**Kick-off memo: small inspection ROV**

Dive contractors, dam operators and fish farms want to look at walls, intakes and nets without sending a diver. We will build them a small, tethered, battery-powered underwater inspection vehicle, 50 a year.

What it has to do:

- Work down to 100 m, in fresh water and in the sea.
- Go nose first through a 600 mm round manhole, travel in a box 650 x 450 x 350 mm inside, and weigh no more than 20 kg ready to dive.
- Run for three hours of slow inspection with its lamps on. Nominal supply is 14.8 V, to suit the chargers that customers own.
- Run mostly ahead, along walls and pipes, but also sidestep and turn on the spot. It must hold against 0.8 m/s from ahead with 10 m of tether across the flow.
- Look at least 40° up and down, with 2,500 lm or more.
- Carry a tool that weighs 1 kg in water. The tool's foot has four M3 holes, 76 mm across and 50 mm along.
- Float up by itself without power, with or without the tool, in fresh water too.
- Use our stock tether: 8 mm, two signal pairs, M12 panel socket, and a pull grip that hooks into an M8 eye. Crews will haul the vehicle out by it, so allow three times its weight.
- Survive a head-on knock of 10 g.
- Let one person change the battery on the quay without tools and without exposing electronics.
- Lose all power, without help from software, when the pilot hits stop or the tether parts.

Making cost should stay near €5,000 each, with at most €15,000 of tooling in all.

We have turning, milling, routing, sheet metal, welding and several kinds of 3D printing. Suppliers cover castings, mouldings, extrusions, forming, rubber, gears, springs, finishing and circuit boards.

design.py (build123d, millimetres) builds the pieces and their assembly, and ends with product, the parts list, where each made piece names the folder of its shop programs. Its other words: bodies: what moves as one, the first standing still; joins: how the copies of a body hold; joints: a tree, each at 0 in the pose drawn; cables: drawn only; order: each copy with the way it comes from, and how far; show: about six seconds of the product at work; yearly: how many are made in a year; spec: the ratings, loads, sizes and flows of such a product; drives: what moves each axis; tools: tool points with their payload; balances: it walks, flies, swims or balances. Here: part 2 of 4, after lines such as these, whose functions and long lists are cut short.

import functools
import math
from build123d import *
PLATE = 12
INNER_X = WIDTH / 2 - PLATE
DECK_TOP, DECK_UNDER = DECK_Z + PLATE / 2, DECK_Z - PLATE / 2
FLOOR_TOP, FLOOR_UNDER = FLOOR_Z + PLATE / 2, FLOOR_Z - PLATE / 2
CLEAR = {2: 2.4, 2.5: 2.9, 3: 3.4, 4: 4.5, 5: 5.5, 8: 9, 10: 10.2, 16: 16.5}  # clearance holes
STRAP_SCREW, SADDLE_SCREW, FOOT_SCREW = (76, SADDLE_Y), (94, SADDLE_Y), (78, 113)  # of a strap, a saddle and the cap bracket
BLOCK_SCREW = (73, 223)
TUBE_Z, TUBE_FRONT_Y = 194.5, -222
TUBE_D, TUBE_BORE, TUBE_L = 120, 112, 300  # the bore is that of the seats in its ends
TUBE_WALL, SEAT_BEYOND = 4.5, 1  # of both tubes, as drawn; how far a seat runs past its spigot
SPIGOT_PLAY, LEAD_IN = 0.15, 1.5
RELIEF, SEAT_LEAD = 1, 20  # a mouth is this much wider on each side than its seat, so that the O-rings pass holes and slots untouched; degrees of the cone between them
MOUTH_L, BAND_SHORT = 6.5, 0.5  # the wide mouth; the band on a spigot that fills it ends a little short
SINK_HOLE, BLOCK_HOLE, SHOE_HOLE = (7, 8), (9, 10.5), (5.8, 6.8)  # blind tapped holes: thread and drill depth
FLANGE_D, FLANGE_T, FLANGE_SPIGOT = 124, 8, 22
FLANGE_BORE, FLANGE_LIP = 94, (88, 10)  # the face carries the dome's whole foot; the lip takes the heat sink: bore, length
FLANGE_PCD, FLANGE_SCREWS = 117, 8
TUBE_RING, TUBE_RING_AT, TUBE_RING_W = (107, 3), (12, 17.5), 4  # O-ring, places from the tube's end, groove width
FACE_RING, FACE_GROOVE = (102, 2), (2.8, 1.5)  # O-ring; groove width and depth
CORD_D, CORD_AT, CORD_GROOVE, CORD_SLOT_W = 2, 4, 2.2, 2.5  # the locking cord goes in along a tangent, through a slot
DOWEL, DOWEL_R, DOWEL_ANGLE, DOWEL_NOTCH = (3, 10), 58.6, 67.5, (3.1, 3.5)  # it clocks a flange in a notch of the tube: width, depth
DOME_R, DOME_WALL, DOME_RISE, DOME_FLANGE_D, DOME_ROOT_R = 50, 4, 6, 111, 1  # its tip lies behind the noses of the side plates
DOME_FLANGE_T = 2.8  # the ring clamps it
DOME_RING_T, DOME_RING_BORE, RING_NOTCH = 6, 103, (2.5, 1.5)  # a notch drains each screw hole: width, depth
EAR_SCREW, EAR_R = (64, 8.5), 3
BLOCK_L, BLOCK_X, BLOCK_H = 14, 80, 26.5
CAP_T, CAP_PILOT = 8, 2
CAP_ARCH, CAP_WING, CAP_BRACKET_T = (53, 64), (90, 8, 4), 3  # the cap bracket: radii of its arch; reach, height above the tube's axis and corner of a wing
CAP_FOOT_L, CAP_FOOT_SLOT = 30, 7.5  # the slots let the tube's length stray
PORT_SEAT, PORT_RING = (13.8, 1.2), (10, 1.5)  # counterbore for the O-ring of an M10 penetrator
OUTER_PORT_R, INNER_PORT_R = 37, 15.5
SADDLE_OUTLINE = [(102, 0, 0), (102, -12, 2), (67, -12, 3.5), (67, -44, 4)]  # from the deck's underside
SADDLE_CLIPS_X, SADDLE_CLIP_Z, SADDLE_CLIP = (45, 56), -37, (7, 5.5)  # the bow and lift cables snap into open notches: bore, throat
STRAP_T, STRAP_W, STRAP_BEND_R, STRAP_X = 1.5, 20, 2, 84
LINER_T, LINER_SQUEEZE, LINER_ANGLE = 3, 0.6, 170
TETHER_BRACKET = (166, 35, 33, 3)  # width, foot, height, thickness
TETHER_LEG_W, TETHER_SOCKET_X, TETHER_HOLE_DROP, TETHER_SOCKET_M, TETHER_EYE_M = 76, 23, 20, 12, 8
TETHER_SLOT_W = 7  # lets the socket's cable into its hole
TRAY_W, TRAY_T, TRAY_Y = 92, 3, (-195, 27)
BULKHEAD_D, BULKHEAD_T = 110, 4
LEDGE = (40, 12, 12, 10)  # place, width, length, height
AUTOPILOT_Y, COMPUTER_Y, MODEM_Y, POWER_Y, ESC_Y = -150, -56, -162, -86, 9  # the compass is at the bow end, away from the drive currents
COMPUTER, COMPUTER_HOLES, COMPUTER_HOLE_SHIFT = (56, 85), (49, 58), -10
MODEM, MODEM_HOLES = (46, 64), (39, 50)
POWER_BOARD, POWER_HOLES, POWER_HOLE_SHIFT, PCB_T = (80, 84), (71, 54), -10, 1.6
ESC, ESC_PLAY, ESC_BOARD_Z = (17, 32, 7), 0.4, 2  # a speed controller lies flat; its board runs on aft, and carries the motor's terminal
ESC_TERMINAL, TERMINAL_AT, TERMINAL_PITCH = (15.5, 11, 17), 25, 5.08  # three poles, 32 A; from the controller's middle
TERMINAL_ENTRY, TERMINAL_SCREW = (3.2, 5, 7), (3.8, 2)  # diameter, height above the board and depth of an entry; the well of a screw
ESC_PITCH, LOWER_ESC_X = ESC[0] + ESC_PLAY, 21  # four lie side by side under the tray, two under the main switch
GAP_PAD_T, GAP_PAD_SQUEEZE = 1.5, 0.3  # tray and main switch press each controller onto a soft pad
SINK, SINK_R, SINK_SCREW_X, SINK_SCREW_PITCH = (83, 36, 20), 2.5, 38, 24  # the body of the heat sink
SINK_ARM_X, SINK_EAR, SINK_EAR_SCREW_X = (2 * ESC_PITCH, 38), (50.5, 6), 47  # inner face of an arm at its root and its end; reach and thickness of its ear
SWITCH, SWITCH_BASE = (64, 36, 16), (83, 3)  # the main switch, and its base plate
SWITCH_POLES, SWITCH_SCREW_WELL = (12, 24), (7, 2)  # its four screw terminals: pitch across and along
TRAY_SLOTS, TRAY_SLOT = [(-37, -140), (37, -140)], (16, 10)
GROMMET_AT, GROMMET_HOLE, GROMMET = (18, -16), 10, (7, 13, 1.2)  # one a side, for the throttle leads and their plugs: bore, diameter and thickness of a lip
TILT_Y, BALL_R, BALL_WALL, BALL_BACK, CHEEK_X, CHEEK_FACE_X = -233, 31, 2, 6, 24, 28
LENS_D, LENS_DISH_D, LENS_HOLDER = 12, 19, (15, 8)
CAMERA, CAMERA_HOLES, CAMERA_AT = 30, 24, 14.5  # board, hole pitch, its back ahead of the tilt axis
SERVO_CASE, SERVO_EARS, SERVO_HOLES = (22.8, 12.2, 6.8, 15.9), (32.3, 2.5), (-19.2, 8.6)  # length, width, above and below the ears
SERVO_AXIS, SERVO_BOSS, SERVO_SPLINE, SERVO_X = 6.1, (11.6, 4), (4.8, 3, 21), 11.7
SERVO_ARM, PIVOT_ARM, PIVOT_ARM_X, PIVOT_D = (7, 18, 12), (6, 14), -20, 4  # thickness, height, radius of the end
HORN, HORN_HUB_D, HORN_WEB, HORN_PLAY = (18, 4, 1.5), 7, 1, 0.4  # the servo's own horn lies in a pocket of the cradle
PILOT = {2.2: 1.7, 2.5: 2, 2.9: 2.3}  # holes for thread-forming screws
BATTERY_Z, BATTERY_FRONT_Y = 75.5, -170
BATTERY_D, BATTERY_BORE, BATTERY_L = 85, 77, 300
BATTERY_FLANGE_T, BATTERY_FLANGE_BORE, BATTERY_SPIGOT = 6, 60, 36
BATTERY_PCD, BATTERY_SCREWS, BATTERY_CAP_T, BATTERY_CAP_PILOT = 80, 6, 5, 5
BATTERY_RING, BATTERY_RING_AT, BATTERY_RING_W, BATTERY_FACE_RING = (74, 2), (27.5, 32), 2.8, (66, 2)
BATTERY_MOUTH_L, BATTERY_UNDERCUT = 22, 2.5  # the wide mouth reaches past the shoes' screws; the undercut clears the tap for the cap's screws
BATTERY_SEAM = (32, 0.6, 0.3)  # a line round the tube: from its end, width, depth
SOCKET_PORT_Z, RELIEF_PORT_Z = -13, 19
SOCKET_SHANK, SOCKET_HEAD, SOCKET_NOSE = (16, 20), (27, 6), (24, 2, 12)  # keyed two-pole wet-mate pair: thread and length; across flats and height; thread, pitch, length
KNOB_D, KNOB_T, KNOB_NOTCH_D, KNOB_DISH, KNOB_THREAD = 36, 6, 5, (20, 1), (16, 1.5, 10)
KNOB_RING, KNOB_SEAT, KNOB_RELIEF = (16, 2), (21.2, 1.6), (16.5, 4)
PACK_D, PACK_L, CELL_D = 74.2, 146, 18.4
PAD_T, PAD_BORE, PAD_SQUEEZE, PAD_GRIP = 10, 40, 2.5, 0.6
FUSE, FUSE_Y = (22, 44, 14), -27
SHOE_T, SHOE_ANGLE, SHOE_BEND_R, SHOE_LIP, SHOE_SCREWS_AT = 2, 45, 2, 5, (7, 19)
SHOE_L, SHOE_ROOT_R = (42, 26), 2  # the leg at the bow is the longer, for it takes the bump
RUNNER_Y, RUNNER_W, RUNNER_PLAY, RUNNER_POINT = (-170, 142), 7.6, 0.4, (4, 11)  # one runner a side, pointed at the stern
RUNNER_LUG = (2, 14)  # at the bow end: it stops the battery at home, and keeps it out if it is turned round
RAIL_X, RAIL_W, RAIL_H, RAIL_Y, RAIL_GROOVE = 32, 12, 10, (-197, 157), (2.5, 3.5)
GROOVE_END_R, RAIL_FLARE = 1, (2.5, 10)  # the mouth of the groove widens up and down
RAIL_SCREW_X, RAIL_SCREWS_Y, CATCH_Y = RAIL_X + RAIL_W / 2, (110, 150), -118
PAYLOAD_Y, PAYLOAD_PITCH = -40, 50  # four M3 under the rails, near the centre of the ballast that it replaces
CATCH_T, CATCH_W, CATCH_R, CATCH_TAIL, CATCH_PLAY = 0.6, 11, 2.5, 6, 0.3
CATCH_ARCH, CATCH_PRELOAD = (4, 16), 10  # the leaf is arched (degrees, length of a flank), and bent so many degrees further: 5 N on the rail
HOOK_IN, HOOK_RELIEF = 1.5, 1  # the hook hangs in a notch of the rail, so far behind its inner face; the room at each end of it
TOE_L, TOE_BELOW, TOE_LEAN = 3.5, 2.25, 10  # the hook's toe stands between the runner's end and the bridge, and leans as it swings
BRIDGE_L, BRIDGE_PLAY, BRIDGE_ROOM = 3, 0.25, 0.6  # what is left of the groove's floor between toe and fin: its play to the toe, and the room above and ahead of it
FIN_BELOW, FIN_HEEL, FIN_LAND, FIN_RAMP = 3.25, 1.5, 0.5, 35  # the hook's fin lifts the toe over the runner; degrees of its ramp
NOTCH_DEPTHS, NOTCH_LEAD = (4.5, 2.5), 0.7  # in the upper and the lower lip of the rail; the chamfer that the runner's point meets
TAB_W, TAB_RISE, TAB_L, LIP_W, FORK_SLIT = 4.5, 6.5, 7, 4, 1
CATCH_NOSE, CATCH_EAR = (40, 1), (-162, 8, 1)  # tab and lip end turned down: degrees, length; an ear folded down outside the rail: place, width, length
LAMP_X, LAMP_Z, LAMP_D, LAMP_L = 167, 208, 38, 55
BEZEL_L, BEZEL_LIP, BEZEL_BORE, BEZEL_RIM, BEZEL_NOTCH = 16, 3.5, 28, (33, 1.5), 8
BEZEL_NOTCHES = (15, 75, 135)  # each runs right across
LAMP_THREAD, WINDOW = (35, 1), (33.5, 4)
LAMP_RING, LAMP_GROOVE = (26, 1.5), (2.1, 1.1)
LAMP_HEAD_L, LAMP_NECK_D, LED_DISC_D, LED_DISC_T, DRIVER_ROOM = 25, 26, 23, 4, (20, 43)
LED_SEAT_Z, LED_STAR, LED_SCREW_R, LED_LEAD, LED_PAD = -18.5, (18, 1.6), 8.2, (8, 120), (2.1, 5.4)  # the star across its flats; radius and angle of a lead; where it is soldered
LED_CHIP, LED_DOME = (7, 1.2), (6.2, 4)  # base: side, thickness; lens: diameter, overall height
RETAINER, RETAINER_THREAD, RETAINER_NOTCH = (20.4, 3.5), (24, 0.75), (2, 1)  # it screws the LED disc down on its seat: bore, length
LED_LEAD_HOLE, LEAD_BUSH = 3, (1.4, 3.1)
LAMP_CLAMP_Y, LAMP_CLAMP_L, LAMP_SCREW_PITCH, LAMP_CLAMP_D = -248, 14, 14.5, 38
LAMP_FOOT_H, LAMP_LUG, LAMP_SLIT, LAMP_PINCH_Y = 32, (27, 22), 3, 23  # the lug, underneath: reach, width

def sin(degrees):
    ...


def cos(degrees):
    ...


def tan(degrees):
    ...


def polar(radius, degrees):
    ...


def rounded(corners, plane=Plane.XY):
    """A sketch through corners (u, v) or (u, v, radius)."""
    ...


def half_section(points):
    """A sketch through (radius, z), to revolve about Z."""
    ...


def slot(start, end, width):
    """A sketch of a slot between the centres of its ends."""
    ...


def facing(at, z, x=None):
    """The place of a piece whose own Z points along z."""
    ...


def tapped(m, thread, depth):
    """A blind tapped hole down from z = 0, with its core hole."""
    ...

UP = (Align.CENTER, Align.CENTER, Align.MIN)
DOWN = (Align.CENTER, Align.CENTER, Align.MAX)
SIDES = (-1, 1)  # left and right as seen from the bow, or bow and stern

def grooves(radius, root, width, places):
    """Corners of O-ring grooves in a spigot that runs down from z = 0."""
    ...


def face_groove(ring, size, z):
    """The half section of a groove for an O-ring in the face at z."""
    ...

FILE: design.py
def tube_seat(d, bore, mouth, spigot):
    """The end of a tube from z = 0 down: a wide mouth that takes all holes and slots, then a cone into the seat of the O-rings."""
    depth, wide = spigot + SEAT_BEYOND, bore / 2 + RELIEF
    return [(wide + 0.3, 0), (wide, -0.3), (wide, -mouth), (bore / 2, -mouth - RELIEF / tan(SEAT_LEAD)), (bore / 2, -depth), (d / 2 - TUBE_WALL, -depth - LEAD_IN)]


def tube_section(d, bore, length, mouth, spigot):
    """A tube about z = 0."""
    half = [(r, length / 2 + z) for r, z in [(d / 2, 0), *tube_seat(d, bore, mouth, spigot)]]
    return half_section(half + [(r, -z) for r, z in reversed(half)])


def spigot_band(r, mouth):
    """The cone at the end of the band that fills a tube's mouth, from the band down to the spigot of radius r."""
    return [(r + RELIEF, BAND_SHORT - mouth), (r, BAND_SHORT - mouth - RELIEF)]


CORD_R = TUBE_BORE / 2 + RELIEF
CORD_FLOOR_R = CORD_R - CORD_GROOVE / 2


def make_electronics_tube():
    """The slots for the cords lie at -y, the notches for the dowels at +y."""
    notch_w, notch_depth = DOWEL_NOTCH
    with BuildPart() as tube:
        revolve(tube_section(TUBE_D, TUBE_BORE, TUBE_L, MOUTH_L, FLANGE_SPIGOT), Axis.Z)
        for end in SIDES:
            with Locations((0, 0, end * (TUBE_L / 2 - CORD_AT))):
                Cylinder(CORD_R + CORD_GROOVE / 2, CORD_GROOVE, mode=Mode.SUBTRACT)
                with Locations((0, -CORD_FLOOR_R)):
                    Box(TUBE_D, TUBE_WALL, CORD_SLOT_W, align=(Align.CENTER, Align.MAX, Align.CENTER), mode=Mode.SUBTRACT)
            with BuildSketch(Plane.XZ):
                with Locations((0, end * TUBE_L / 2)):
                    RectangleRounded(notch_w, 2 * notch_depth, CORD_SLOT_W / 2)
            extrude(amount=-TUBE_D, mode=Mode.SUBTRACT)
    return tube.part


FLANGE_SPIGOT_R = (TUBE_BORE - SPIGOT_PLAY) / 2
FLANGE_HOLES = [polar(FLANGE_PCD / 2, 360 / FLANGE_SCREWS * k) for k in range(FLANGE_SCREWS)]
DOWEL_AT = polar(DOWEL_R, DOWEL_ANGLE)
SINK_EAR_SCREWS = [(side * SINK_EAR_SCREW_X, -(TRAY_T + SINK[2]) / 2) for side in SIDES]


def make_tube_flange():
    r, band, (lip_d, lip_l) = FLANGE_SPIGOT_R, FLANGE_SPIGOT_R + RELIEF, FLANGE_LIP
    with BuildPart() as flange:
        revolve(half_section([(FLANGE_BORE / 2, FLANGE_T), (FLANGE_D / 2 - 0.5, FLANGE_T), (FLANGE_D / 2, FLANGE_T - 0.5), (FLANGE_D / 2, 0), (band, 0),
                              *grooves(band, CORD_FLOOR_R, CORD_GROOVE, [CORD_AT]), *spigot_band(r, MOUTH_L), *grooves(r, TUBE_RING[0] / 2, TUBE_RING_W, TUBE_RING_AT),
                              (r, 1 - FLANGE_SPIGOT), (r - 1, -FLANGE_SPIGOT), (lip_d / 2, -FLANGE_SPIGOT), (lip_d / 2, lip_l - FLANGE_SPIGOT), (FLANGE_BORE / 2, lip_l - FLANGE_SPIGOT)]), Axis.Z)
        revolve(face_groove(FACE_RING, FACE_GROOVE, FLANGE_T), Axis.Z, mode=Mode.SUBTRACT)
        with Locations(*FLANGE_HOLES):
            Cylinder(3 / 2, FLANGE_T, align=UP, mode=Mode.SUBTRACT)
        with Locations(DOWEL_AT):
            Cylinder(DOWEL[0] / 2, FLANGE_T, align=UP, mode=Mode.SUBTRACT)
        with Locations(*[facing((x, y, -FLANGE_SPIGOT), (0, 0, -1)) for x, y in SINK_EAR_SCREWS]):
            add(tapped(3, *SINK_HOLE), mode=Mode.SUBTRACT)
    return flange.part


def make_locking_cord():
    """Nylon cord in the grooves of tube and flange; its end with the handle leaves along the tangent at -y."""
    tail = 28
    with BuildPart() as cord:
        with BuildSketch(Plane.YZ) as section:
            with Locations((-CORD_R, 0)):
                Circle(CORD_D / 2)
        revolve(axis=Axis((0, 0, 0), (0, 0, -1)), revolution_arc=335)
        extrude(section.sketch, amount=tail, dir=(1, 0, 0))
        with Locations((tail + 3, -CORD_R - 2)):
            Cylinder(5.5, 4)
    return cord.part


DOME_INNER_R = DOME_R - DOME_WALL
DOME_MOUTH = [(FLANGE_BORE / 2, 0), (DOME_INNER_R, FLANGE_BORE / 2 - DOME_INNER_R), (DOME_INNER_R, DOME_RISE)]  # chamfered to the flange's bore


def make_dome():
    """Turned from the solid, so that its wall is even: at 100 m it carries 6.5 MPa, and it buckles at over seven times that depth."""
    root = (DOME_R, DOME_FLANGE_T)
    with BuildPart() as dome:
        with BuildSketch(Plane.XZ) as section:
            with BuildLine():
                Polyline(*reversed(DOME_MOUTH), (DOME_FLANGE_D / 2, 0), (DOME_FLANGE_D / 2, DOME_FLANGE_T), root, (DOME_R, DOME_RISE))
                inside, outside = [CenterArc((0, DOME_RISE), r, 0, 90) for r in (DOME_INNER_R, DOME_R)]
                Line(inside @ 1, outside @ 1)
            make_face()
            fillet(section.vertices().sort_by_distance(root)[0], DOME_ROOT_R)
        revolve(axis=Axis.Z)
    return dome.part


EAR_HOLES = [(sx * EAR_SCREW[0], sy * EAR_SCREW[1]) for sx in SIDES for sy in SIDES]
DOME_REBATE_D = DOME_FLANGE_D + 0.4
RING_NOTCH_ANGLES = (45, 90, 135, 225, 270, 315)


def dome_ring_outline():
    with BuildSketch() as outline:
        Circle(FLANGE_D / 2)
        RectangleRounded(2 * (EAR_SCREW[0] + EAR_R), 2 * (EAR_SCREW[1] + EAR_R), EAR_R)
        fillet([v for v in outline.vertices() if abs(math.hypot(v.X, v.Y) - FLANGE_D / 2) < 0.01 and abs(v.Y) > 1], 3.2)
        Circle(DOME_RING_BORE / 2, mode=Mode.SUBTRACT)
    return outline.sketch


def make_dome_ring():
    with BuildPart() as ring:
        extrude(dome_ring_outline(), amount=DOME_RING_T, dir=(0, 0, 1))
        Cylinder(DOME_REBATE_D / 2, DOME_FLANGE_T, align=UP, mode=Mode.SUBTRACT)
        with Locations(*FLANGE_HOLES):
            Hole(CLEAR[3] / 2)
        with Locations(*EAR_HOLES):
            Hole(CLEAR[2.5] / 2)
        with Locations(*[Rot(0, 0, angle) * Pos(FLANGE_PCD / 2, 0) for angle in RING_NOTCH_ANGLES]):
            Box(FLANGE_D - FLANGE_PCD, *RING_NOTCH, align=(Align.MIN, Align.CENTER, Align.MIN), mode=Mode.SUBTRACT)
    return ring.part


# The fourteen ports of the rear cap as (x, z) from the tube's axis
PORTS = {
    **{f"{name} {side}": (side * OUTER_PORT_R * cos(a), OUTER_PORT_R * sin(a)) for side in SIDES for name, a in (("lamp", 54), ("stern", 18), ("lift", -18), ("bow", -54))},
    "vent": (0, OUTER_PORT_R), "minus": (0, -OUTER_PORT_R), "plus": (0, -INNER_PORT_R), "tether": (0, INNER_PORT_R), "depth": (INNER_PORT_R, 0), "spare": (-INNER_PORT_R, 0),
}


def cap_profile(d, t, bore, pilot):
    """The outside of an end cap, from its pilot in the flange to its outer face."""
    r = (bore - SPIGOT_PLAY) / 2
    return [(r - 0.5, -pilot), (r, 0.5 - pilot), (r, 0), (d / 2, 0), (d / 2, t - 0.5), (d / 2 - 0.5, t)]


def make_rear_cap():
    with BuildPart() as cap:
        revolve(half_section([(0, -CAP_PILOT), *cap_profile(FLANGE_D, CAP_T, FLANGE_BORE, CAP_PILOT), (0, CAP_T)]), Axis.Z)
        with Locations(*FLANGE_HOLES):
            Hole(CLEAR[3] / 2)
        with Locations(*[(x, z, CAP_T) for x, z in PORTS.values()]):
            CounterBoreHole(CLEAR[10] / 2, PORT_SEAT[0] / 2, PORT_SEAT[1])
    return cap.part


def mount_block_outline():
    """Seen along the tube, from the tube's axis; it stands on the deck beside the flange."""
    foot = DECK_TOP - TUBE_Z
    with BuildSketch() as outline:
        add(rounded([(0, foot), (BLOCK_X, foot), (BLOCK_X, foot + 12), (BLOCK_SCREW[0], foot + BLOCK_H), (0, foot + BLOCK_H)]))
        Circle(FLANGE_D / 2 + 0.2, mode=Mode.SUBTRACT)
    return outline.sketch


def make_mount_block():
    with BuildPart() as block:
        extrude(mount_block_outline(), amount=BLOCK_L / 2, both=True)
        with Locations(*[(EAR_SCREW[0], s * EAR_SCREW[1]) for s in SIDES]):
            Hole(2.5 / 2)
        with Locations(facing((BLOCK_SCREW[0], DECK_TOP - TUBE_Z, 0), (0, -1, 0))):
            add(tapped(4, *BLOCK_HOLE), mode=Mode.SUBTRACT)
    return block.part


SADDLE_HOLES_X = [side * x for x, _ in (STRAP_SCREW, SADDLE_SCREW) for side in SIDES]


def saddle_outline():
    (bore, throat), foot = SADDLE_CLIP, SADDLE_OUTLINE[-1][1]
    with BuildSketch() as outline:
        add(rounded([*SADDLE_OUTLINE, *[(-x, z, r) for x, z, r in reversed(SADDLE_OUTLINE)]]))
        with Locations((0, TUBE_Z - DECK_UNDER)):
            Circle(TUBE_D / 2, mode=Mode.SUBTRACT)
        with Locations(*[(side * x, SADDLE_CLIP_Z) for x in SADDLE_CLIPS_X for side in SIDES]):
            Circle(bore / 2, mode=Mode.SUBTRACT)
            Rectangle(throat, 2 * bore, align=(Align.CENTER, Align.MAX), mode=Mode.SUBTRACT)
        fillet([v for v in outline.vertices() if abs(v.Y - foot) < 0.01 and abs(v.X) < SADDLE_CLIPS_X[1] + throat], 1.5)
    return outline.sketch


def make_saddle():
    with BuildPart() as saddle:
        extrude(saddle_outline(), amount=PLATE / 2, both=True)
        with Locations(*[facing((x, 0, 0), (0, 1, 0)) for x in SADDLE_HOLES_X]):
            Hole(CLEAR[4] / 2)
    return saddle.part


def bent_strip(thickness, steps):
    """The section of a bent strip. Its underside starts at the origin along x; steps are lengths, or (inside radius, degrees), upward if positive."""
    with BuildSketch() as section:
        with BuildLine():
            rims = []
            for level in (0, thickness):
                at, way = Vector(0, level), Vector(1, 0)
                for step in steps:
                    if isinstance(step, tuple):
                        edge = JernArc(at, way, step[0] + (thickness - level if step[1] > 0 else level), step[1])
                    else:
                        edge = Line(at, at + way * step)
                    at, way = edge @ 1, edge % 1
                rims.append(at)
            Line(*rims)
            Line((0, 0), (0, thickness))
        make_face()
    return section.sketch


STRAP_R = TUBE_D / 2 + LINER_T - LINER_SQUEEZE
STRAP_FOOT, STRAP_LEG = STRAP_X - STRAP_R - STRAP_T - STRAP_BEND_R, TUBE_Z - DECK_TOP - STRAP_T - STRAP_BEND_R
STRAP_STEPS = [STRAP_FOOT, (STRAP_BEND_R, 90), STRAP_LEG, (STRAP_R, -180), STRAP_LEG, (STRAP_BEND_R, 90), STRAP_FOOT]
LINER_STEPS = [2, (TUBE_D / 2, -LINER_ANGLE)]


def make_tube_strap():
    with BuildPart() as strap:
        extrude(Plane.XZ * bent_strip(STRAP_T, STRAP_STEPS), amount=STRAP_W / 2, both=True)
        with Locations(*[(STRAP_X + side * STRAP_SCREW[0], 0) for side in SIDES]):
            Hole(CLEAR[4] / 2)
    return strap.part


def make_strap_liner():
    with BuildPart() as liner:
        extrude(Plane.XZ * bent_strip(LINER_T, LINER_STEPS), amount=STRAP_W / 2, both=True)
    return liner.part


CAP_FACE_Y = TUBE_FRONT_Y + TUBE_L + FLANGE_T + CAP_T
ARCH_HOLES, OPEN_CAP_HOLES = FLANGE_HOLES[:FLANGE_SCREWS // 2 + 1], FLANGE_HOLES[FLANGE_SCREWS // 2 + 1:]
CAP_WING_DROP = TUBE_Z - DECK_TOP - 2 * CAP_BRACKET_T  # from the tube's axis to the bend
CAP_FOOT_STEPS = [CAP_WING_DROP, (CAP_BRACKET_T, 90), CAP_FOOT_L - 2 * CAP_BRACKET_T]


def cap_bracket_outline(drop):
    """The arch and its two wings, which reach so far below the tube's axis."""
    (inner, outer), (reach, rise, corner) = CAP_ARCH, CAP_WING
    with BuildSketch() as outline:
        Circle(outer)
        Rectangle(2 * outer, outer, align=(Align.CENTER, Align.MAX), mode=Mode.SUBTRACT)
        add(rounded([(-reach, -drop), (reach, -drop), (reach, rise, corner), (-reach, rise, corner)]))
        fillet([v for v in outline.vertices() if abs(v.Y - rise) < 0.01 and abs(v.X) < outer], corner)
        add(slot((0, 0), (0, -outer), 2 * inner), mode=Mode.SUBTRACT)
        with Locations(*ARCH_HOLES):
            Circle(CLEAR[3] / 2, mode=Mode.SUBTRACT)
    return outline.sketch


def make_cap_bracket():
    """It lies on the rear cap and stands on the deck: it carries cap, heat sink and tray, and holds them while the tube is pushed over its O-rings or drawn off."""
    inner, reach = CAP_ARCH[0], CAP_WING[0]
    with BuildPart() as bracket:
        for x in (inner, -reach):
            extrude(Plane(origin=(x, 0, 0), x_dir=(0, -1, 0), z_dir=(-1, 0, 0)) * bent_strip(CAP_BRACKET_T, CAP_FOOT_STEPS), amount=reach - inner, dir=(1, 0, 0))
        with Locations(*ARCH_HOLES):
            Hole(CLEAR[3] / 2)
        extrude(cap_bracket_outline(CAP_WING_DROP), amount=CAP_BRACKET_T, dir=(0, 0, 1))
        with BuildSketch(Plane.XZ):
            with Locations(*[(side * FOOT_SCREW[0], FOOT_SCREW[1] - CAP_FACE_Y) for side in SIDES]):
                SlotOverall(CAP_FOOT_SLOT, CLEAR[4], rotation=90)
        extrude(amount=TUBE_Z - DECK_TOP, mode=Mode.SUBTRACT)
    return bracket.part


TETHER_STEPS = [TETHER_BRACKET[1] - 2 * TETHER_BRACKET[3], (TETHER_BRACKET[3], -90), TETHER_BRACKET[2] - 2 * TETHER_BRACKET[3]]
TETHER_SCREW_AT = 7  # from the foot's free edge
TETHER_HOLES = [(0, CLEAR[TETHER_EYE_M]), (-TETHER_SOCKET_X, TETHER_SOCKET_M + 0.3)]


def make_tether_bracket():
    width, foot, _, t = TETHER_BRACKET
    with BuildPart() as bracket:
        extrude(Plane.XZ * bent_strip(t, TETHER_STEPS), amount=TETHER_LEG_W / 2, both=True)
        Box(TETHER_STEPS[0] - t, width, t, align=(Align.MIN, Align.CENTER, Align.MIN))
        with Locations(*[(TETHER_SCREW_AT, side * BLOCK_SCREW[0]) for side in SIDES]):
            Hole(CLEAR[4] / 2)
        for across, d in TETHER_HOLES:
            with Locations(facing((foot, across, t - TETHER_HOLE_DROP), (1, 0, 0))):
                Hole(d / 2, 2 * t)
        with Locations((foot, -TETHER_SOCKET_X, t - TETHER_HOLE_DROP)):
            Box(4 * t, TETHER_SLOT_W, TETHER_HOLE_DROP, align=DOWN, mode=Mode.SUBTRACT)
    return bracket.part


# ---- Battery tube ----

SHOE_HOLES = [(polar(1, -90 + side * SHOE_ANGLE), at) for side in SIDES for at in SHOE_SCREWS_AT]  # outward direction, distance from the tube's end
BATTERY_HOLES = [polar(BATTERY_PCD / 2, 360 / BATTERY_SCREWS * k) for k in range(BATTERY_SCREWS)]
BATTERY_SPIGOT_R = (BATTERY_BORE - SPIGOT_PLAY) / 2
BATTERY_CAP_PROFILE = cap_profile(BATTERY_D, BATTERY_CAP_T, BATTERY_FLANGE_BORE, BATTERY_CAP_PILOT)


def make_battery_tube():
    seam_at, seam_w, seam_depth = BATTERY_SEAM
    with BuildPart() as tube:
        revolve(tube_section(BATTERY_D, BATTERY_BORE, BATTERY_L, BATTERY_MOUTH_L, BATTERY_SPIGOT), Axis.Z)
        with Locations(*[facing((x * BATTERY_D / 2, y * BATTERY_D / 2, end * (BATTERY_L / 2 - at)), (x, y, 0)) for (x, y), at in SHOE_HOLES for end in SIDES]):
            Hole(CLEAR[3] / 2, 6)
        with Locations(*[(0, 0, end * (BATTERY_L / 2 - seam_at)) for end in SIDES]):
            add(sleeve(BATTERY_D - 2 * seam_depth, BATTERY_D + 2, seam_w, Align.CENTER), mode=Mode.SUBTRACT)
    return tube.part


def make_battery_flange():
    r, band, t = BATTERY_SPIGOT_R, BATTERY_SPIGOT_R + RELIEF, BATTERY_FLANGE_T
    with BuildPart() as flange:
        revolve(half_section([(BATTERY_FLANGE_BORE / 2, t), (BATTERY_D / 2 - 0.5, t), (BATTERY_D / 2, t - 0.5), (BATTERY_D / 2, 0), (r, 0), (r, -BATTERY_UNDERCUT), (band, -BATTERY_UNDERCUT),
                              *spigot_band(r, BATTERY_MOUTH_L), *grooves(r, BATTERY_RING[0] / 2, BATTERY_RING_W, BATTERY_RING_AT),
                              (r, 1 - BATTERY_SPIGOT), (r - 1, -BATTERY_SPIGOT), (BATTERY_FLANGE_BORE / 2, -BATTERY_SPIGOT)]), Axis.Z)
        revolve(face_groove(BATTERY_FACE_RING, FACE_GROOVE, t), Axis.Z, mode=Mode.SUBTRACT)
        with Locations(*BATTERY_HOLES):
            Cylinder(2.5 / 2, t, align=UP, mode=Mode.SUBTRACT)
        with Locations(*[facing((x * band, y * band, -at), (x, y, 0)) for (x, y), at in SHOE_HOLES]):
            add(tapped(3, *SHOE_HOLE), mode=Mode.SUBTRACT)
    return flange.part


def make_battery_front_cap():
    with BuildPart() as cap:
        revolve(half_section([(KNOB_THREAD[0] / 2, -BATTERY_CAP_PILOT), *BATTERY_CAP_PROFILE, (KNOB_THREAD[0] / 2, BATTERY_CAP_T)]), Axis.Z)
        with Locations((0, 0, BATTERY_CAP_T)):
            for d, depth in (KNOB_SEAT, KNOB_RELIEF):
                Hole(d / 2, depth)
        with Locations(*BATTERY_HOLES):
            Hole(CLEAR[2.5] / 2)
    return cap.part


SOCKET_PORT, RELIEF_PORT = (0, SOCKET_PORT_Z), (0, RELIEF_PORT_Z)


def make_battery_rear_cap():
    with BuildPart() as cap:
        revolve(half_section([(0, -BATTERY_CAP_PILOT), *BATTERY_CAP_PROFILE, (0, BATTERY_CAP_T)]), Axis.Z)
        with Locations(*BATTERY_HOLES):
            Hole(CLEAR[2.5] / 2)
        for at, m, (seat_d, seat_depth) in ((SOCKET_PORT, SOCKET_SHANK[0], KNOB_SEAT), (RELIEF_PORT, 10, PORT_SEAT)):
            with Locations((*at, BATTERY_CAP_T)):
                CounterBoreHole(CLEAR[m] / 2, seat_d / 2, seat_depth)
    return cap.part


KNOB_NOTCHES = [50 + 60 * k for k in range(6)]
KNOB_NOTCH_R = KNOB_D / 2 - 2
KNOB_PROFILE = [(KNOB_THREAD[0] / 2 - 1, -KNOB_THREAD[2]), (KNOB_THREAD[0] / 2, 1 - KNOB_THREAD[2]), (KNOB_THREAD[0] / 2, 0), (KNOB_D / 2, 0), (KNOB_D / 2, KNOB_T - 0.8), (KNOB_D / 2 - 0.8, KNOB_T)]


def make_battery_vent_plug():
    with BuildPart() as plug:
        revolve(half_section([(0, -KNOB_THREAD[2]), *KNOB_PROFILE, (0, KNOB_T)]), Axis.Z)
        with Locations((0, 0, KNOB_T)):
            Cylinder(KNOB_DISH[0] / 2, KNOB_DISH[1], align=DOWN, mode=Mode.SUBTRACT)
        for angle in KNOB_NOTCHES:
            extrude(slot(polar(KNOB_NOTCH_R, angle), polar(KNOB_D, angle), KNOB_NOTCH_D), amount=KNOB_T, dir=(0, 0, 1), mode=Mode.SUBTRACT)
    return plug.part


def make_battery_pack():
    """4S6P of 18650 cells in two layers of twelve, shrink-wrapped."""
    with BuildPart() as pack:
        with BuildSketch():
            Circle(PACK_D / 2 - 4)
            with PolarLocations((PACK_D - CELL_D) / 2, 9):
                Circle(CELL_D / 2)
        extrude(amount=PACK_L / 2 - 4, both=True)
        with Locations(*[(0, 0, z * (PACK_L / 2 - 2)) for z in (-1, 0, 1)]):
            Cylinder(PACK_D / 2 + 0.1, 4)
    return pack.part


PACK_ROOM_D = BATTERY_D - 2 * TUBE_WALL

def make_battery_pad():
    """Stuck on an end of the pack; it grips the tube's bore."""
    with BuildPart() as pad:
        Cylinder((PACK_ROOM_D + PAD_GRIP) / 2, PAD_T, align=UP)
        Hole(PAD_BORE / 2)
    return pad.part


SPACER_LENGTH = BATTERY_L - 2 * BATTERY_SPIGOT - PACK_L - 2 * (PAD_T - PAD_SQUEEZE)


def make_battery_spacer():
    """A cage that keeps the pack ahead and carries the fuse."""
    r = PACK_ROOM_D / 2 - 0.3
    with BuildPart() as spacer:
        revolve(half_section([(r, 0), (r, SPACER_LENGTH), (r - 6, SPACER_LENGTH), (r - 6, SPACER_LENGTH - 3), (r - 2, SPACER_LENGTH - 3), (r - 2, 3), (PAD_BORE / 2, 3), (PAD_BORE / 2, 0)]), Axis.Z)
        with Locations(*[facing((0, 0, SPACER_LENGTH / 2), (*polar(1, a), 0), (0, 0, 1)) for a in (30, 90, 150, 270)]):
            Box(SPACER_LENGTH - 20, 22, r + 1, align=UP, mode=Mode.SUBTRACT)
        with Locations((0, FUSE_Y, 0)):
            Box(FUSE[0] + 4, 3, SPACER_LENGTH - 8, align=(Align.CENTER, Align.MAX, Align.MIN))
    return spacer.part


def make_fuse_holder():
    with BuildPart() as holder:
        Box(*FUSE, align=UP)
        chamfer(holder.edges().group_by(Axis.Z)[-1], 2)
    return holder.part


BATTERY_REAR_Y = BATTERY_FRONT_Y + BATTERY_L
SHOE_LEGS = [(BATTERY_FRONT_Y, BATTERY_FRONT_Y + SHOE_L[0]), (BATTERY_REAR_Y - SHOE_L[1], BATTERY_REAR_Y)]
SHOE_SCREWS_Y = [y for at in SHOE_SCREWS_AT for y in (BATTERY_FRONT_Y + at, BATTERY_REAR_Y - at)]
SHOE_Z = FLOOR_TOP + (RAIL_H - RAIL_GROOVE[0]) / 2  # underside of the runners
SHOE_TIP_X = RAIL_X + RAIL_GROOVE[1] - RUNNER_PLAY
SHOE_BEND_Z = SHOE_Z + SHOE_T + SHOE_BEND_R - BATTERY_Z
SHOE_BEND_X = (BATTERY_D / 2 + SHOE_T + SHOE_BEND_R + SHOE_BEND_Z * cos(SHOE_ANGLE)) / sin(SHOE_ANGLE)
SHOE_REACH = -SHOE_BEND_X * cos(SHOE_ANGLE) - SHOE_BEND_Z * sin(SHOE_ANGLE)  # from the bend to the screws
SHOE_STEPS = [SHOE_TIP_X - SHOE_BEND_X, (SHOE_BEND_R, 180 - SHOE_ANGLE), SHOE_REACH + SHOE_LIP]


def runner_outline():
    (bow, stern), (point_w, point_l), (lug_w, lug_l) = RUNNER_Y, RUNNER_POINT, RUNNER_LUG
    root, ((_, bow_leg), stern_leg) = SHOE_STEPS[0], SHOE_LEGS
    roots = [(root, bow), (root, bow_leg), (RUNNER_W, bow_leg, SHOE_ROOT_R), (RUNNER_W, stern_leg[0], SHOE_ROOT_R), *[(root, y) for y in stern_leg], (RUNNER_W, stern_leg[1], SHOE_ROOT_R)]
    return rounded([*roots, (RUNNER_W, stern), (point_w, stern), (0, stern - point_l), (0, bow + lug_l), (-lug_w, bow + lug_l), (-lug_w, bow)])


@functools.cache
def make_battery_shoe_left():
    """A runner that slides in a rail's groove, with a leg to each end of the tube; x runs from the runner's edge toward the keel."""
    x, z = SHOE_TIP_X - BATTERY_D / 2 * sin(SHOE_ANGLE), BATTERY_Z - BATTERY_D / 2 * cos(SHOE_ANGLE) - SHOE_Z
    with BuildPart() as shoe:
        extrude(runner_outline(), amount=SHOE_T, dir=(0, 0, 1))
        for start, end in SHOE_LEGS:
            extrude(Plane.XZ.offset(-start) * bent_strip(SHOE_T, SHOE_STEPS), amount=end - start, dir=(0, 1, 0))
        with Locations(*[facing((x, y, z), (sin(SHOE_ANGLE), 0, cos(SHOE_ANGLE))) for y in SHOE_SCREWS_Y]):
            Hole(CLEAR[3] / 2, 2 * SHOE_T)
    return shoe.part


def make_battery_shoe_right():
    with BuildPart() as shoe:
        add(make_battery_shoe_left())
        mirror(about=Plane.XZ, mode=Mode.REPLACE)
    return shoe.part


RAIL_HOLES_Y = sorted([CATCH_Y, *[end * y for y in RAIL_SCREWS_Y for end in SIDES], *[PAYLOAD_Y + end * PAYLOAD_PITCH / 2 for end in SIDES]])
LUG_STOP_Y = RUNNER_Y[0] + RUNNER_LUG[1] + GROOVE_END_R

# The catch: x runs from its tail toward the bow, y toward the keel, z up from the rail
ARCH_ANGLE, ARCH_FLANK = CATCH_ARCH
ARCH_STEPS = [2 * CATCH_TAIL, (CATCH_R, ARCH_ANGLE), ARCH_FLANK, (CATCH_R, -2 * ARCH_ANGLE), ARCH_FLANK, (CATCH_R, ARCH_ANGLE)]
ARCH_END = 2 * CATCH_TAIL + 2 * ARCH_FLANK * cos(ARCH_ANGLE) + 2 * (2 * CATCH_R + CATCH_T) * sin(ARCH_ANGLE)
TAIL_Y, FLOOR_DEPTH = CATCH_Y + CATCH_TAIL, (RAIL_H + RAIL_GROOVE[0]) / 2
CATCH_L, TOE_X, CATCH_EAR_X = TAIL_Y - RAIL_Y[0], TAIL_Y - RUNNER_Y[0] + CATCH_PLAY, TAIL_Y - CATCH_EAR[0]
BRIDGE_X = TOE_X + TOE_L + TOE_BELOW * tan(TOE_LEAN) + BRIDGE_PLAY
FIN_X = BRIDGE_X + BRIDGE_L + BRIDGE_ROOM
RAMP_X, HOOK_H = FIN_X + FIN_HEEL + FIN_LAND, FLOOR_DEPTH + FIN_BELOW - CATCH_R  # the hook's height below its bend
HOOK_X = (TOE_X + (FLOOR_DEPTH + TOE_BELOW - CATCH_R) * tan(TOE_LEAN), RAMP_X + HOOK_H / tan(FIN_RAMP))
HOOK_STEPS = [RAIL_W / 2 - HOOK_IN - CATCH_R, (CATCH_R, -90), HOOK_H]
FORK_X = CATCH_L - CATCH_R - 1
TAB_Y, LIP_Y = (TAB_W - CATCH_W) / 2, TAB_W + FORK_SLIT + (LIP_W - CATCH_W) / 2
NOSE_STEPS = [(CATCH_R, -CATCH_NOSE[0]), CATCH_NOSE[1]]
TAB_STEPS = [CATCH_L - CATCH_R - FORK_X, (CATCH_R, 90), TAB_RISE - 2 * CATCH_R - CATCH_T, (CATCH_R, -90), TAB_L - 2 * CATCH_R, *NOSE_STEPS]
LIP_STEPS = [CATCH_L - FORK_X, *NOSE_STEPS]
CATCH_EAR_STEPS = [RAIL_W / 2, (CATCH_R, -90), CATCH_EAR[2]]

# Notches of the rail as (upper or lower lip, depth, from y, to y): one for the whole hook, and one each for toe and fin, which leave the bridge between them
RAIL_NOTCHES = [(lip, depth, TAIL_Y - far, TAIL_Y - near) for lip, depth, near, far in (
    (1, NOTCH_DEPTHS[0], TOE_X - HOOK_RELIEF, HOOK_X[1] + HOOK_RELIEF),
    (-1, NOTCH_DEPTHS[1], TOE_X - HOOK_RELIEF, BRIDGE_X),
    (-1, NOTCH_DEPTHS[1], BRIDGE_X + BRIDGE_L, RAMP_X + FIN_BELOW / tan(FIN_RAMP) + HOOK_RELIEF))]


def make_battery_rail():
    """Its groove opens toward -x; at the bow it is flared, deeper for the runner's lug, and notched for the catch's hook."""
    half, depth, (flare, flare_l), (bow, stern) = RAIL_GROOVE[0] / 2, RAIL_GROOVE[1], RAIL_FLARE, RAIL_Y
    with BuildPart() as rail:
        with Locations((0, bow)):
            Box(RAIL_W, stern - bow, RAIL_H, align=(Align.MIN, Align.MIN, Align.CENTER))
            Box(depth, stern - bow, 2 * half, align=(Align.MIN, Align.MIN, Align.CENTER), mode=Mode.SUBTRACT)
        flank = [(bow, half + flare, 0), (bow + flare_l, half, 0), (LUG_STOP_Y, half, GROOVE_END_R)]
        extrude(rounded(flank + [(y, -z, r) for y, z, r in reversed(flank)], Plane.YZ), amount=depth + RUNNER_LUG[0], dir=(1, 0, 0), mode=Mode.SUBTRACT)
        for lip, notch_depth, start, end in RAIL_NOTCHES:
            corners = [(start, 0), (end + NOTCH_LEAD + half, 0), (end, half + NOTCH_LEAD), (end, RAIL_H), (start, RAIL_H)]
            extrude(rounded([(y, lip * z) for y, z in corners], Plane.YZ), amount=notch_depth, dir=(1, 0, 0), mode=Mode.SUBTRACT)
        with Locations(*[(RAIL_SCREW_X - RAIL_X, y) for y in RAIL_HOLES_Y]):
            Hole(3 / 2)
    return rail.part


def make_battery_rail_left():
    """It lies turned over, so the notches of its two lips change places."""
    with BuildPart() as rail:
        add(make_battery_rail())
        mirror(about=Plane.XY, mode=Mode.REPLACE)
    return rail.part


def hook_outline(root):
    """Corners of the hook as (x, depth below the rail's top): straight over its bend, then the toe, the gap for the bridge, and the fin with its ramp."""
    toe_z, gap_z, fin_z = FLOOR_DEPTH + TOE_BELOW, FLOOR_DEPTH - BRIDGE_ROOM, FLOOR_DEPTH + FIN_BELOW
    return [(HOOK_X[0], root), (HOOK_X[0], CATCH_R), (TOE_X, toe_z), (TOE_X + TOE_L, toe_z), (TOE_X + TOE_L + (toe_z - gap_z) * tan(TOE_LEAN), gap_z),
            (FIN_X, gap_z), (FIN_X, toe_z), (FIN_X + FIN_HEEL, fin_z), (RAMP_X, fin_z), (HOOK_X[1], CATCH_R), (HOOK_X[1], root)]


def catch_leaf(longer=0):
    """The leaf seen from above, up to its fork."""
    near, far, fork = [x + longer for x in (HOOK_X[0] - HOOK_RELIEF, HOOK_X[1] + HOOK_RELIEF, FORK_X)]
    edge, bend, lip = CATCH_W / 2, HOOK_STEPS[0], LIP_Y + LIP_W / 2
    return rounded([(0, -edge), (fork, -edge), (fork, lip), (far, lip), (far, bend), (near, bend), (near, edge), (0, edge)])


@functools.cache
def make_battery_catch_left():
    """A leaf whose hook hangs across the rail's groove. The runner's point lifts it by the fin, and the toe drops behind the runner's bow end; a finger lifts the tab to let the battery out.
    In a bump the runner presses the toe against the bridge at its own height, so the rail takes the load, and the leaf no more than 50 N of it."""
    with BuildPart() as hook:
        extrude(Plane.YZ * bent_strip(CATCH_T, HOOK_STEPS), amount=CATCH_L, dir=(1, 0, 0))
        extrude(rounded([(x, -depth) for x, depth in hook_outline(-2 * CATCH_T)], Plane.XZ), amount=RAIL_W, both=True, mode=Mode.INTERSECT)
    with BuildPart() as catch:
        extrude(Plane.XZ * bent_strip(CATCH_T, [*ARCH_STEPS, FORK_X - ARCH_END]), amount=CATCH_W / 2, both=True)
        extrude(catch_leaf(), amount=TAB_RISE, both=True, mode=Mode.INTERSECT)
        for steps, y, width in ((TAB_STEPS, TAB_Y, TAB_W), (LIP_STEPS, LIP_Y, LIP_W)):
            extrude(Plane.XZ.offset(-y) * Pos(FORK_X, 0) * bent_strip(CATCH_T, steps), amount=width / 2, both=True)
        extrude(Plane(origin=(CATCH_EAR_X, 0, 0), x_dir=(0, -1, 0), z_dir=(-1, 0, 0)) * bent_strip(CATCH_T, CATCH_EAR_STEPS), amount=CATCH_EAR[1] / 2, both=True)
        add(hook.part)
        with Locations((CATCH_TAIL, 0)):
            Hole(CLEAR[3] / 2)
    return catch.part


def make_battery_catch_right():
    with BuildPart() as catch:
        add(make_battery_catch_left())
        mirror(about=Plane.XZ, mode=Mode.REPLACE)
    return catch.part


# ---- Lamp ----

LAMP_FACE_Z = -BEZEL_LIP - WINDOW[1]
LAMP_THREAD_END = 2.5 - BEZEL_L
LAMP_OUTSIDE = [(LAMP_THREAD[0] / 2 - 0.7, LAMP_FACE_Z), (LAMP_THREAD[0] / 2, LAMP_FACE_Z - 0.7), (LAMP_THREAD[0] / 2, LAMP_THREAD_END), (LAMP_THREAD[0] / 2 - 0.8, LAMP_THREAD_END),
                (LAMP_THREAD[0] / 2 - 0.8, -BEZEL_L), (LAMP_D / 2, -BEZEL_L), (LAMP_D / 2, 3 - LAMP_HEAD_L), (LAMP_NECK_D / 2, -LAMP_HEAD_L - 2), (LAMP_NECK_D / 2, 0.5 - LAMP_L), (LAMP_NECK_D / 2 - 0.5, -LAMP_L)]
LED_Z = LED_SEAT_Z + LED_DISC_T
RETAINER_CORE_D = RETAINER_THREAD[0] - 1.1 * RETAINER_THREAD[1]
RETAINER_THREAD_END = LED_Z - 0.5
LAMP_INSIDE = [(RETAINER_CORE_D / 2, LAMP_FACE_Z), (RETAINER_CORE_D / 2, LED_SEAT_Z), (DRIVER_ROOM[0] / 2, LED_SEAT_Z), (DRIVER_ROOM[0] / 2, -DRIVER_ROOM[1])]


def make_lamp_body():
    seat_r, seat_z = PORT_SEAT[0] / 2, PORT_SEAT[1] - LAMP_L
    with BuildPart() as body:
        revolve(half_section([*LAMP_OUTSIDE, (seat_r, -LAMP_L), (seat_r, seat_z), (10 / 2, seat_z), (10 / 2, -DRIVER_ROOM[1]), *reversed(LAMP_INSIDE)]), Axis.Z)
        revolve(face_groove(LAMP_RING, LAMP_GROOVE, LAMP_FACE_Z), Axis.Z, mode=Mode.SUBTRACT)
        with Locations((0, 0, LAMP_FACE_Z)):
            Hole(RETAINER_THREAD[0] / 2, LAMP_FACE_Z - RETAINER_THREAD_END)
    return body.part


BEZEL_CORE_D = LAMP_THREAD[0] - 1.1 * LAMP_THREAD[1]
BEZEL_THREAD_END = LAMP_FACE_Z + 1


def make_lamp_bezel():
    with BuildPart() as bezel:
        revolve(half_section([(BEZEL_RIM[0] / 2, 0), (LAMP_D / 2 - 0.5, 0), (LAMP_D / 2, -0.5), (LAMP_D / 2, 0.3 - BEZEL_L), (LAMP_THREAD[0] / 2, 0.3 - BEZEL_L), (LAMP_THREAD[0] / 2, BEZEL_THREAD_END),
                              (BEZEL_CORE_D / 2, BEZEL_THREAD_END), (BEZEL_CORE_D / 2, -BEZEL_LIP), (BEZEL_BORE / 2, -BEZEL_LIP), (BEZEL_BORE / 2, -BEZEL_RIM[1]), (BEZEL_RIM[0] / 2, -BEZEL_RIM[1])]), Axis.Z)
        with Locations(*[Rot(0, 0, angle) for angle in BEZEL_NOTCHES]):  # for the spanner
            Box(2 * LAMP_D, BEZEL_NOTCH, BEZEL_RIM[1], align=DOWN, mode=Mode.SUBTRACT)
    return bezel.part


LED_LEADS = [polar(LED_LEAD[0], side * LED_LEAD[1]) for side in SIDES]


def make_led_disc():
    with BuildPart() as disc:
        Cylinder(LED_DISC_D / 2, LED_DISC_T, align=UP)
        with PolarLocations(LED_SCREW_R, 2):
            Hole(2 / 2)
        with Locations(*LED_LEADS):
            Hole(LED_LEAD_HOLE / 2)
    return disc.part


def make_led_retainer():
    bore, length = RETAINER
    with BuildPart() as ring:
        add(sleeve(bore, RETAINER_THREAD[0], length))
        with Locations((0, 0, length)):  # for the spanner
            Box(LAMP_D, *RETAINER_NOTCH, align=DOWN, mode=Mode.SUBTRACT)
    return ring.part


def make_led_star():
    with BuildPart() as star:
        with BuildSketch():
            RegularPolygon(LED_STAR[0] / 2, 6, major_radius=False)
            with PolarLocations(LED_SCREW_R + 1, 6):
                SlotCenterToCenter(2.6, CLEAR[2], mode=Mode.SUBTRACT)
        extrude(amount=LED_STAR[1])
    return star.part


def make_led_chip():
    (side, base), (lens_d, height) = LED_CHIP, LED_DOME
    with BuildPart() as chip:
        Box(side, side, base, align=UP)
        with Locations((0, 0, height)):
            Sphere(lens_d / 2, arc_size1=0, align=DOWN)
    return chip.part


def make_lamp_window():
    with BuildPart() as window:
        Cylinder(WINDOW[0] / 2, WINDOW[1], align=UP)
    return window.part


def make_led_driver():
    with BuildPart() as driver:
        Cylinder(DRIVER_ROOM[0] / 2 - 0.1, PCB_T, align=UP)
        with Locations((5.8, 0)):
            Box(6, 6, 4, align=DOWN)
        with Locations((-6, 0)):
            Box(3, 5, 1.5, align=DOWN)
        with Locations(*LED_LEADS):
            Hole(1)
    return driver.part


LAMP_FOOT_X = INNER_X - LAMP_X


def lamp_clamp_outline():
    reach, width = LAMP_LUG
    with BuildSketch() as outline:
        Circle(LAMP_CLAMP_D / 2)
        Rectangle(LAMP_FOOT_X, LAMP_FOOT_H, align=(Align.MIN, Align.CENTER))
        Rectangle(width, reach, align=(Align.CENTER, Align.MAX))
        fillet([v for v in outline.vertices() if math.hypot(v.X, v.Y) < LAMP_CLAMP_D / 2 + 1], 3.2)
        Circle(LAMP_NECK_D / 2, mode=Mode.SUBTRACT)
    return outline.sketch


def make_lamp_clamp():
    with BuildPart() as clamp:
        extrude(lamp_clamp_outline(), amount=LAMP_CLAMP_L / 2, both=True)
        Box(LAMP_SLIT, LAMP_LUG[0] + 1, LAMP_CLAMP_L, align=(Align.CENTER, Align.MAX, Align.CENTER), mode=Mode.SUBTRACT)
        with Locations(*[facing((LAMP_FOOT_X, s * LAMP_SCREW_PITCH / 2, 0), (1, 0, 0)) for s in SIDES]):
            Cylinder(4 / 2, LAMP_FOOT_X, align=DOWN, mode=Mode.SUBTRACT)
        with Locations(facing((0, -LAMP_PINCH_Y, 0), (-1, 0, 0))):
            Cylinder(CLEAR[3] / 2, LAMP_CLAMP_D, align=UP, mode=Mode.SUBTRACT)
            Cylinder(3 / 2, LAMP_CLAMP_D, align=DOWN, mode=Mode.SUBTRACT)
    return clamp.part


# ---- Tray and camera ----

def pattern(pitch, y):
    return [(sx * pitch[0] / 2, y + sy * pitch[1] / 2) for sx in SIDES for sy in SIDES]


LEDGE_SCREWS = [(side * LEDGE[0], TRAY_Y[0] + LEDGE[2] / 2) for side in SIDES]
LID_SCREWS = pattern((2 * SINK_SCREW_X, SINK_SCREW_PITCH), ESC_Y)
SWITCH_SCREWS = [(side * SINK_SCREW_X, ESC_Y) for side in SIDES]
SPACERS_ABOVE = pattern(COMPUTER_HOLES, COMPUTER_Y + COMPUTER_HOLE_SHIFT)
SPACERS_BELOW = pattern(POWER_HOLES, POWER_Y + POWER_HOLE_SHIFT) + pattern(MODEM_HOLES, MODEM_Y)
GROMMET_HOLES = [(side * GROMMET_AT[0], GROMMET_AT[1]) for side in SIDES]


def tray_plate_outline():
    with BuildSketch() as outline:
        with Locations((0, sum(TRAY_Y) / 2)):
            RectangleRounded(TRAY_W, TRAY_Y[1] - TRAY_Y[0], 2)
        with Locations(*TRAY_SLOTS):
            SlotOverall(*TRAY_SLOT, rotation=90, mode=Mode.SUBTRACT)
        with Locations(*GROMMET_HOLES):
            Circle(GROMMET_HOLE / 2, mode=Mode.SUBTRACT)
        with Locations(*LEDGE_SCREWS, *LID_SCREWS):
            Circle(CLEAR[3] / 2, mode=Mode.SUBTRACT)
    return outline.sketch


def make_tray_plate():
    with BuildPart() as plate:
        extrude(tray_plate_outline(), amount=TRAY_T, dir=(0, 0, 1))
        with Locations(*SPACERS_ABOVE, *SPACERS_BELOW):
            Hole(2.5 / 2)
    return plate.part


SINK_END_Y = TUBE_FRONT_Y + TUBE_L - FLANGE_SPIGOT
CHANNEL_DEPTH = ESC[2] + GAP_PAD_T - GAP_PAD_SQUEEZE
CHANNELS = [(1, 0, 4 * ESC_PITCH), *[(-1, side * LOWER_ESC_X, ESC_PITCH) for side in SIDES]]  # upper or lower face, middle, width
ESCS = {"bow": (-1, LOWER_ESC_X), "lift": (1, ESC_PITCH / 2), "stern": (1, 3 * ESC_PITCH / 2)}  # face and place


def heat_sink_outline():
    (width, length, _), (reach, ear_t) = SINK, SINK_EAR
    half = [(width / 2, ESC_Y - length / 2, 1), (width / 2, SINK_END_Y - ear_t, SINK_R), (reach, SINK_END_Y - ear_t, 0), (reach, SINK_END_Y, 0), (SINK_ARM_X[1], SINK_END_Y, 0),
            (SINK_ARM_X[0], ESC_Y + length / 2, SINK_R)]
    return rounded(half + [(-x, y, r) for x, y, r in reversed(half)])


def channel_floor(face, x):
    """A place on the floor of a channel in the heat sink, with its z out of that channel."""
    return Pos(x, ESC_Y, -SINK[2] / 2) * Rot(0, 90 - 90 * face, 0) * Pos(0, 0, SINK[2] / 2 - CHANNEL_DEPTH)


def make_heat_sink():
    """It holds the speed controllers and the main switch, carries the tray, and leads their heat by two arms to the flange and so to the water."""
    with BuildPart() as sink:
        extrude(heat_sink_outline(), amount=SINK[2], dir=(0, 0, -1))
        for face, x, width in CHANNELS:
            with Locations(channel_floor(face, x)):
                Box(width, SINK[1] + 4 * SINK_R, CHANNEL_DEPTH, align=UP, mode=Mode.SUBTRACT)
        with Locations(*LID_SCREWS, *[facing((x, y, -SINK[2]), (0, 0, -1)) for x, y in SWITCH_SCREWS]):
            add(tapped(3, *SINK_HOLE), mode=Mode.SUBTRACT)
        with Locations(*[facing((x, SINK_END_Y, -SINK[2] / 2), (0, 1, 0)) for x, _ in SINK_EAR_SCREWS]):
            Hole(CLEAR[3] / 2, SINK_EAR[1] + 1)
    return sink.part


def make_tray_grommet():
    bore, d, lip = GROMMET
    with BuildPart() as grommet:
        Cylinder(d / 2, TRAY_T + 2 * lip)
        fillet(grommet.edges().filter_by(GeomType.CIRCLE), lip / 2)
        add(sleeve(GROMMET_HOLE, 2 * d, TRAY_T, align=Align.CENTER), mode=Mode.SUBTRACT)
        Hole(bore / 2)
    return grommet.part


def make_gap_pad():
    with BuildPart() as pad:
        Box(*ESC[:2], GAP_PAD_T, align=UP)
    return pad.part


TERMINAL_END, TERMINAL_Z = TERMINAL_AT + ESC_TERMINAL[1] / 2, ESC_BOARD_Z + PCB_T


def make_speed_controller():
    """Its terminal stands clear behind the heat sink, with its entries toward the rear cap and its screws free to a straight driver."""
    (entry_d, entry_z, entry_depth), (well_d, well_depth) = TERMINAL_ENTRY, TERMINAL_SCREW
    poles = [k * TERMINAL_PITCH for k in (-1, 0, 1)]
    with BuildPart() as controller:
        add(block(ESC, 2))
        with Locations((0, 0, ESC_BOARD_Z)):
            Box(ESC_TERMINAL[0], TERMINAL_END, PCB_T, align=(Align.CENTER, Align.MIN, Align.MIN))
        with Locations((0, TERMINAL_AT, TERMINAL_Z)):
            Box(*ESC_TERMINAL, align=UP)
        with Locations(*[(x, TERMINAL_AT, TERMINAL_Z + ESC_TERMINAL[2]) for x in poles]):
            Cylinder(well_d / 2, well_depth, align=DOWN, mode=Mode.SUBTRACT)
            Box(well_d - 1, 0.8, well_depth + 1, align=DOWN, mode=Mode.SUBTRACT)
        with Locations(*[facing((x, TERMINAL_END, TERMINAL_Z + entry_z), (0, 1, 0)) for x in poles]):
            Cylinder(entry_d / 2, entry_depth, align=DOWN, mode=Mode.SUBTRACT)
    return controller.part


def make_main_switch():
    with BuildPart() as switch:
        add(block(SWITCH, 2))
        Box(SWITCH_BASE[0], SWITCH[1], SWITCH_BASE[1], align=UP)
        with Locations(*[(x, 0) for x, _ in SWITCH_SCREWS]):
            Hole(CLEAR[3] / 2)
        with Locations(*[(x, y, SWITCH[2]) for x, y in pattern(SWITCH_POLES, 0)]):
            Cylinder(SWITCH_SCREW_WELL[0] / 2, SWITCH_SCREW_WELL[1], align=DOWN, mode=Mode.SUBTRACT)
    return switch.part


def make_camera_bulkhead():
    reach = TRAY_Y[0] - TILT_Y
    thick, height, end_r = SERVO_ARM
    length, width = SERVO_CASE[:2]
    with BuildPart() as bulkhead:
        with BuildSketch(Plane.XZ):
            Circle(BULKHEAD_D / 2)
            with Locations((-8, 14)):  # for the camera's and the servo's leads
                RectangleRounded(10, 42, 3, mode=Mode.SUBTRACT)
        extrude(amount=BULKHEAD_T)
        with Locations(*[(x, y - TRAY_Y[0], -TRAY_T / 2) for x, y in LEDGE_SCREWS]):  # ledges for the tray plate
            Box(*LEDGE[1:], align=DOWN)
            Hole(PILOT[2.9] / 2)
        with BuildSketch(Plane.YZ.offset(SERVO_X)):
            with Locations((-reach, 0)):
                Circle(end_r)
                Rectangle(2 * end_r, height, mode=Mode.INTERSECT)
                Rectangle(reach - 1, height, align=(Align.MIN, Align.CENTER))
                with Locations((length / 2 - SERVO_AXIS, 0)):
                    Rectangle(length + 0.5, width + 0.5, mode=Mode.SUBTRACT)
                with Locations(*[(-at, 0) for at in SERVO_HOLES]):
                    Circle(PILOT[2.2] / 2, mode=Mode.SUBTRACT)
        extrude(amount=-thick)
        with BuildSketch(Plane.YZ.offset(PIVOT_ARM_X)):
            with Locations((-reach, 0)):
                Circle(PIVOT_ARM[1] / 2)
                Rectangle(reach - 1, PIVOT_ARM[1], align=(Align.MIN, Align.CENTER))
                Circle(4 / 2, mode=Mode.SUBTRACT)  # for a heat-set insert M3
        extrude(amount=PIVOT_ARM[0])
    return bulkhead.part


CAMERA_SCREWS = pattern((CAMERA_HOLES, CAMERA_HOLES), 0)
SPLINE_TOP = SERVO_CASE[2] + SERVO_BOSS[1] + SERVO_SPLINE[1]
HORN_TOP = SPLINE_TOP + HORN_WEB


def make_camera_cradle():
    """A ball about the tilt axis, open at the back; it looks along -y."""
    ahead = facing((0, 0, 0), (0, -1, 0), (1, 0, 0))
    with BuildPart() as hollow:
        Sphere(BALL_R - BALL_WALL, rotation=(0, 90, 0))
        Box(2 * CHEEK_X, 2 * BALL_R, 2 * BALL_R, mode=Mode.INTERSECT)
        with Locations(*[ahead * Pos(x, y, CAMERA_AT + PCB_T) for x, y in CAMERA_SCREWS]):
            Cylinder(2.8, BALL_R, align=UP, mode=Mode.SUBTRACT)
    with BuildPart() as cradle:
        Sphere(BALL_R, rotation=(0, 90, 0))
        add(hollow.part, mode=Mode.SUBTRACT)
        with Locations((0, BALL_BACK, 0)):
            Box(2 * CHEEK_FACE_X, 3 * BALL_R, 3 * BALL_R, align=(Align.CENTER, Align.MAX, Align.CENTER), mode=Mode.INTERSECT)
        with Locations(ahead * Pos(0, 0, BALL_R - BALL_WALL - 2)):
            Cone(LENS_D / 2 + 0.5, LENS_DISH_D / 2 + 1.5, 4, align=UP, mode=Mode.SUBTRACT)
        with Locations(*[ahead * Pos(x, y, CAMERA_AT) for x, y in CAMERA_SCREWS]):
            Cylinder(PILOT[2.2] / 2, 7.5, align=UP, mode=Mode.SUBTRACT)
        with Locations(facing((0, 0, 0), (1, 0, 0))):
            Cylinder((HORN_HUB_D + HORN_PLAY) / 2, SERVO_X + HORN_TOP, align=UP, mode=Mode.SUBTRACT)
            Cylinder(CLEAR[2] / 2, BALL_R, align=UP, mode=Mode.SUBTRACT)
            Cylinder(PIVOT_D / 2 + 0.15, BALL_R, align=DOWN, mode=Mode.SUBTRACT)
        with BuildSketch(Plane.YZ):
            SlotOverall(HORN[0] + HORN_PLAY, HORN[1] + HORN_PLAY, rotation=90)
        extrude(amount=SERVO_X + HORN_TOP, mode=Mode.SUBTRACT)
    return cradle.part


def make_camera_module():
    with BuildPart() as camera:
        with BuildSketch():
            RectangleRounded(CAMERA, CAMERA, 2)
            with Locations(*CAMERA_SCREWS):
                Circle(CLEAR[2] / 2, mode=Mode.SUBTRACT)
        extrude(amount=PCB_T)
        Cylinder(LENS_HOLDER[0] / 2, LENS_HOLDER[1], align=UP)
        with Locations((0, 0, LENS_HOLDER[1])):
            Hole(LENS_D / 2, 5)
    return camera.part


def make_camera_lens():
    length = BALL_R - 1 - CAMERA_AT - LENS_HOLDER[1]
    with BuildPart() as lens:
        revolve(half_section([(0, -4), (LENS_D / 2, -4), (LENS_D / 2, length - 1), (LENS_D / 2 - 1, length), (3.5, length), (2.5, length - 1.2), (0, length - 0.6)]), Axis.Z)
    return lens.part
